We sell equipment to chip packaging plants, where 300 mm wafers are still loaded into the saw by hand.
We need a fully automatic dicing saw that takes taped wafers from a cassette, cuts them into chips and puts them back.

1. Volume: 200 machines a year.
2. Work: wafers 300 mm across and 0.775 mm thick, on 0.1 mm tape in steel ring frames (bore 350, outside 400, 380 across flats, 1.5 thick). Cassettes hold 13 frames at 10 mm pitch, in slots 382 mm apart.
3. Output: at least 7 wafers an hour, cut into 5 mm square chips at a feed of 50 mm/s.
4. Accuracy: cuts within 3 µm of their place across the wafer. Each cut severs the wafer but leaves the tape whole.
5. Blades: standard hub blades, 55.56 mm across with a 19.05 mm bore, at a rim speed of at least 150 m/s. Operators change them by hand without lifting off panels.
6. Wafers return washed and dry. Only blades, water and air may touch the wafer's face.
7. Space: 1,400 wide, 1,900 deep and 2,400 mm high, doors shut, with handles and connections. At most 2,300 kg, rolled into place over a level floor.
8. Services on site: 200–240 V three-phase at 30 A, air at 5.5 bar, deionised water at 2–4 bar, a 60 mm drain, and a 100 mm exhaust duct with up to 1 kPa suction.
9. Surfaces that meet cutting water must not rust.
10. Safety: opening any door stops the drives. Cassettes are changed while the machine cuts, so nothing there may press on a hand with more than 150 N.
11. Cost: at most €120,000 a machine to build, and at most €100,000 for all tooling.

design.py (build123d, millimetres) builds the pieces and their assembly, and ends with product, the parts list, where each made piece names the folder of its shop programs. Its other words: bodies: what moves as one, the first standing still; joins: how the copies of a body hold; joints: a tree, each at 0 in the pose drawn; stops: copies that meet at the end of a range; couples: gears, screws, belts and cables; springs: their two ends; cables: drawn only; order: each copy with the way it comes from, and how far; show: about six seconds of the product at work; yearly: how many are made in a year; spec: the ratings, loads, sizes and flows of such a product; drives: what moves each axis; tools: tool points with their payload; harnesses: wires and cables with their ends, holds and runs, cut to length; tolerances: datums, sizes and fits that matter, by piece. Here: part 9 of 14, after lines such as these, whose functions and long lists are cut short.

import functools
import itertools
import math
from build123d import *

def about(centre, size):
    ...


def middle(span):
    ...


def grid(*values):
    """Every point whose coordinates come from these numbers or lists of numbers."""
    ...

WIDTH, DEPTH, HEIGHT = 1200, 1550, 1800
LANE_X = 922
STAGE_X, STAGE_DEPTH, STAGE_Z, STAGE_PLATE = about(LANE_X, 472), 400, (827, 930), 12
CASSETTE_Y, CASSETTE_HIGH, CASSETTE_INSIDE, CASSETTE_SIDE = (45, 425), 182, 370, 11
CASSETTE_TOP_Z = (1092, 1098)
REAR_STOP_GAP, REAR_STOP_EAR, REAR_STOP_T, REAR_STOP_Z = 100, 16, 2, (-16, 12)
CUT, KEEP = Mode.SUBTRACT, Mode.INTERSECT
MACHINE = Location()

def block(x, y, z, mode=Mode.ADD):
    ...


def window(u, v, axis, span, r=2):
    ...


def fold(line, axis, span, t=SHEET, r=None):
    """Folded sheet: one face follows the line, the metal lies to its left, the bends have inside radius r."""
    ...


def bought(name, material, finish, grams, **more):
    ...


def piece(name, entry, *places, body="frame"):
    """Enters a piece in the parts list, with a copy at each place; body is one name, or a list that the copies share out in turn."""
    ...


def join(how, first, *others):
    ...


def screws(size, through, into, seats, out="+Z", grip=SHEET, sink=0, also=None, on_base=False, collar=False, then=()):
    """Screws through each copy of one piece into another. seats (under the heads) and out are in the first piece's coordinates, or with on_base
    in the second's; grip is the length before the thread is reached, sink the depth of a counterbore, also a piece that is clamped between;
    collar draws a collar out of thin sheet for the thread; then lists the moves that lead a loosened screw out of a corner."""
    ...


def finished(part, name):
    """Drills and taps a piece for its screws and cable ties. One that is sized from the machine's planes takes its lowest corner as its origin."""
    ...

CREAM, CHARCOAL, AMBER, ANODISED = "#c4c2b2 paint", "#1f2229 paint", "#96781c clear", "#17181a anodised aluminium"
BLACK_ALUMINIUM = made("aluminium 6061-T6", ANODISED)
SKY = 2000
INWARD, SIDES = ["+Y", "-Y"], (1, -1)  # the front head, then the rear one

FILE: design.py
def make_cassette_stop():
    """Two stops rise behind the cassette from one strip, each with an ear round a corner."""
    half = CASSETTE_INSIDE / 2 + CASSETTE_SIDE + 0.3
    with BuildPart() as strip:
        fold([(-half, -REAR_STOP_EAR), (-half, 0), (half, 0), (half, -REAR_STOP_EAR)], "Z", REAR_STOP_Z, REAR_STOP_T)
        window(about(0, REAR_STOP_GAP), (-3, SKY), "Y", (0, REAR_STOP_T))
        for side in SIDES:
            block((side * (half - 6), side * WIDTH), (-REAR_STOP_EAR, REAR_STOP_T), (REAR_STOP_Z[0], 0.5), CUT)
    return finished(strip, "Cassette stop")


def make_cassette_locator():
    with BuildPart() as locator:
        block((-15.8, 15.8), (-20, 20), (0, 10))
        chamfer(locator.edges().group_by(Axis.Z)[-1], 3)
    return finished(locator, "Cassette locator")


# ---------------------------------------------------------------- cassette

FOLDING_HANDLE = "folding handle 170 x 50 on a base plate"
CASSETTE_X, CASSETTE_MID = about(LANE_X, CASSETTE_INSIDE), middle(CASSETTE_Y)
CARRY_PIVOT = Pos(LANE_X, CASSETTE_MID + 24, CASSETTE_TOP_Z[1] + 6)
piece("Cassette side", BLACK_ALUMINIUM, *[Pos(x, CASSETTE_MID, STAGE_Z[1]) * Rot(0, 0, a) for x, a in zip(CASSETTE_X, (180, 0))], body="elevator")
piece("Cassette top", BLACK_ALUMINIUM, MACHINE, body="elevator")
piece("Cassette bar", BLACK_ALUMINIUM, *[Pos(LANE_X, y, STAGE_Z[1] + 15) for y in about(CASSETTE_MID, 344)], body="elevator")
piece("Cassette front", BLACK_ALUMINIUM, MACHINE, body="elevator")
piece("Cassette rib", BLACK_ALUMINIUM, *[Pos(LANE_X, y, CASSETTE_TOP_Z[1]) for y in about(CASSETTE_MID, 96)], body="elevator")
piece("Cassette handle base", bought(FOLDING_HANDLE, "aluminium", ANODISED, 70), CARRY_PIVOT, body="elevator")
piece("Cassette handle", bought(FOLDING_HANDLE, "aluminium", ANODISED, 45), CARRY_PIVOT, body="cassette handle")
join("rests", "Cassette side", "Stage cover")
screws("Countersunk M3x20", "Cassette side", "Cassette top", grid(CASSETTE_SIDE, (-172, 172), middle(CASSETTE_TOP_Z) - STAGE_Z[1]), "+X", CASSETTE_SIDE)
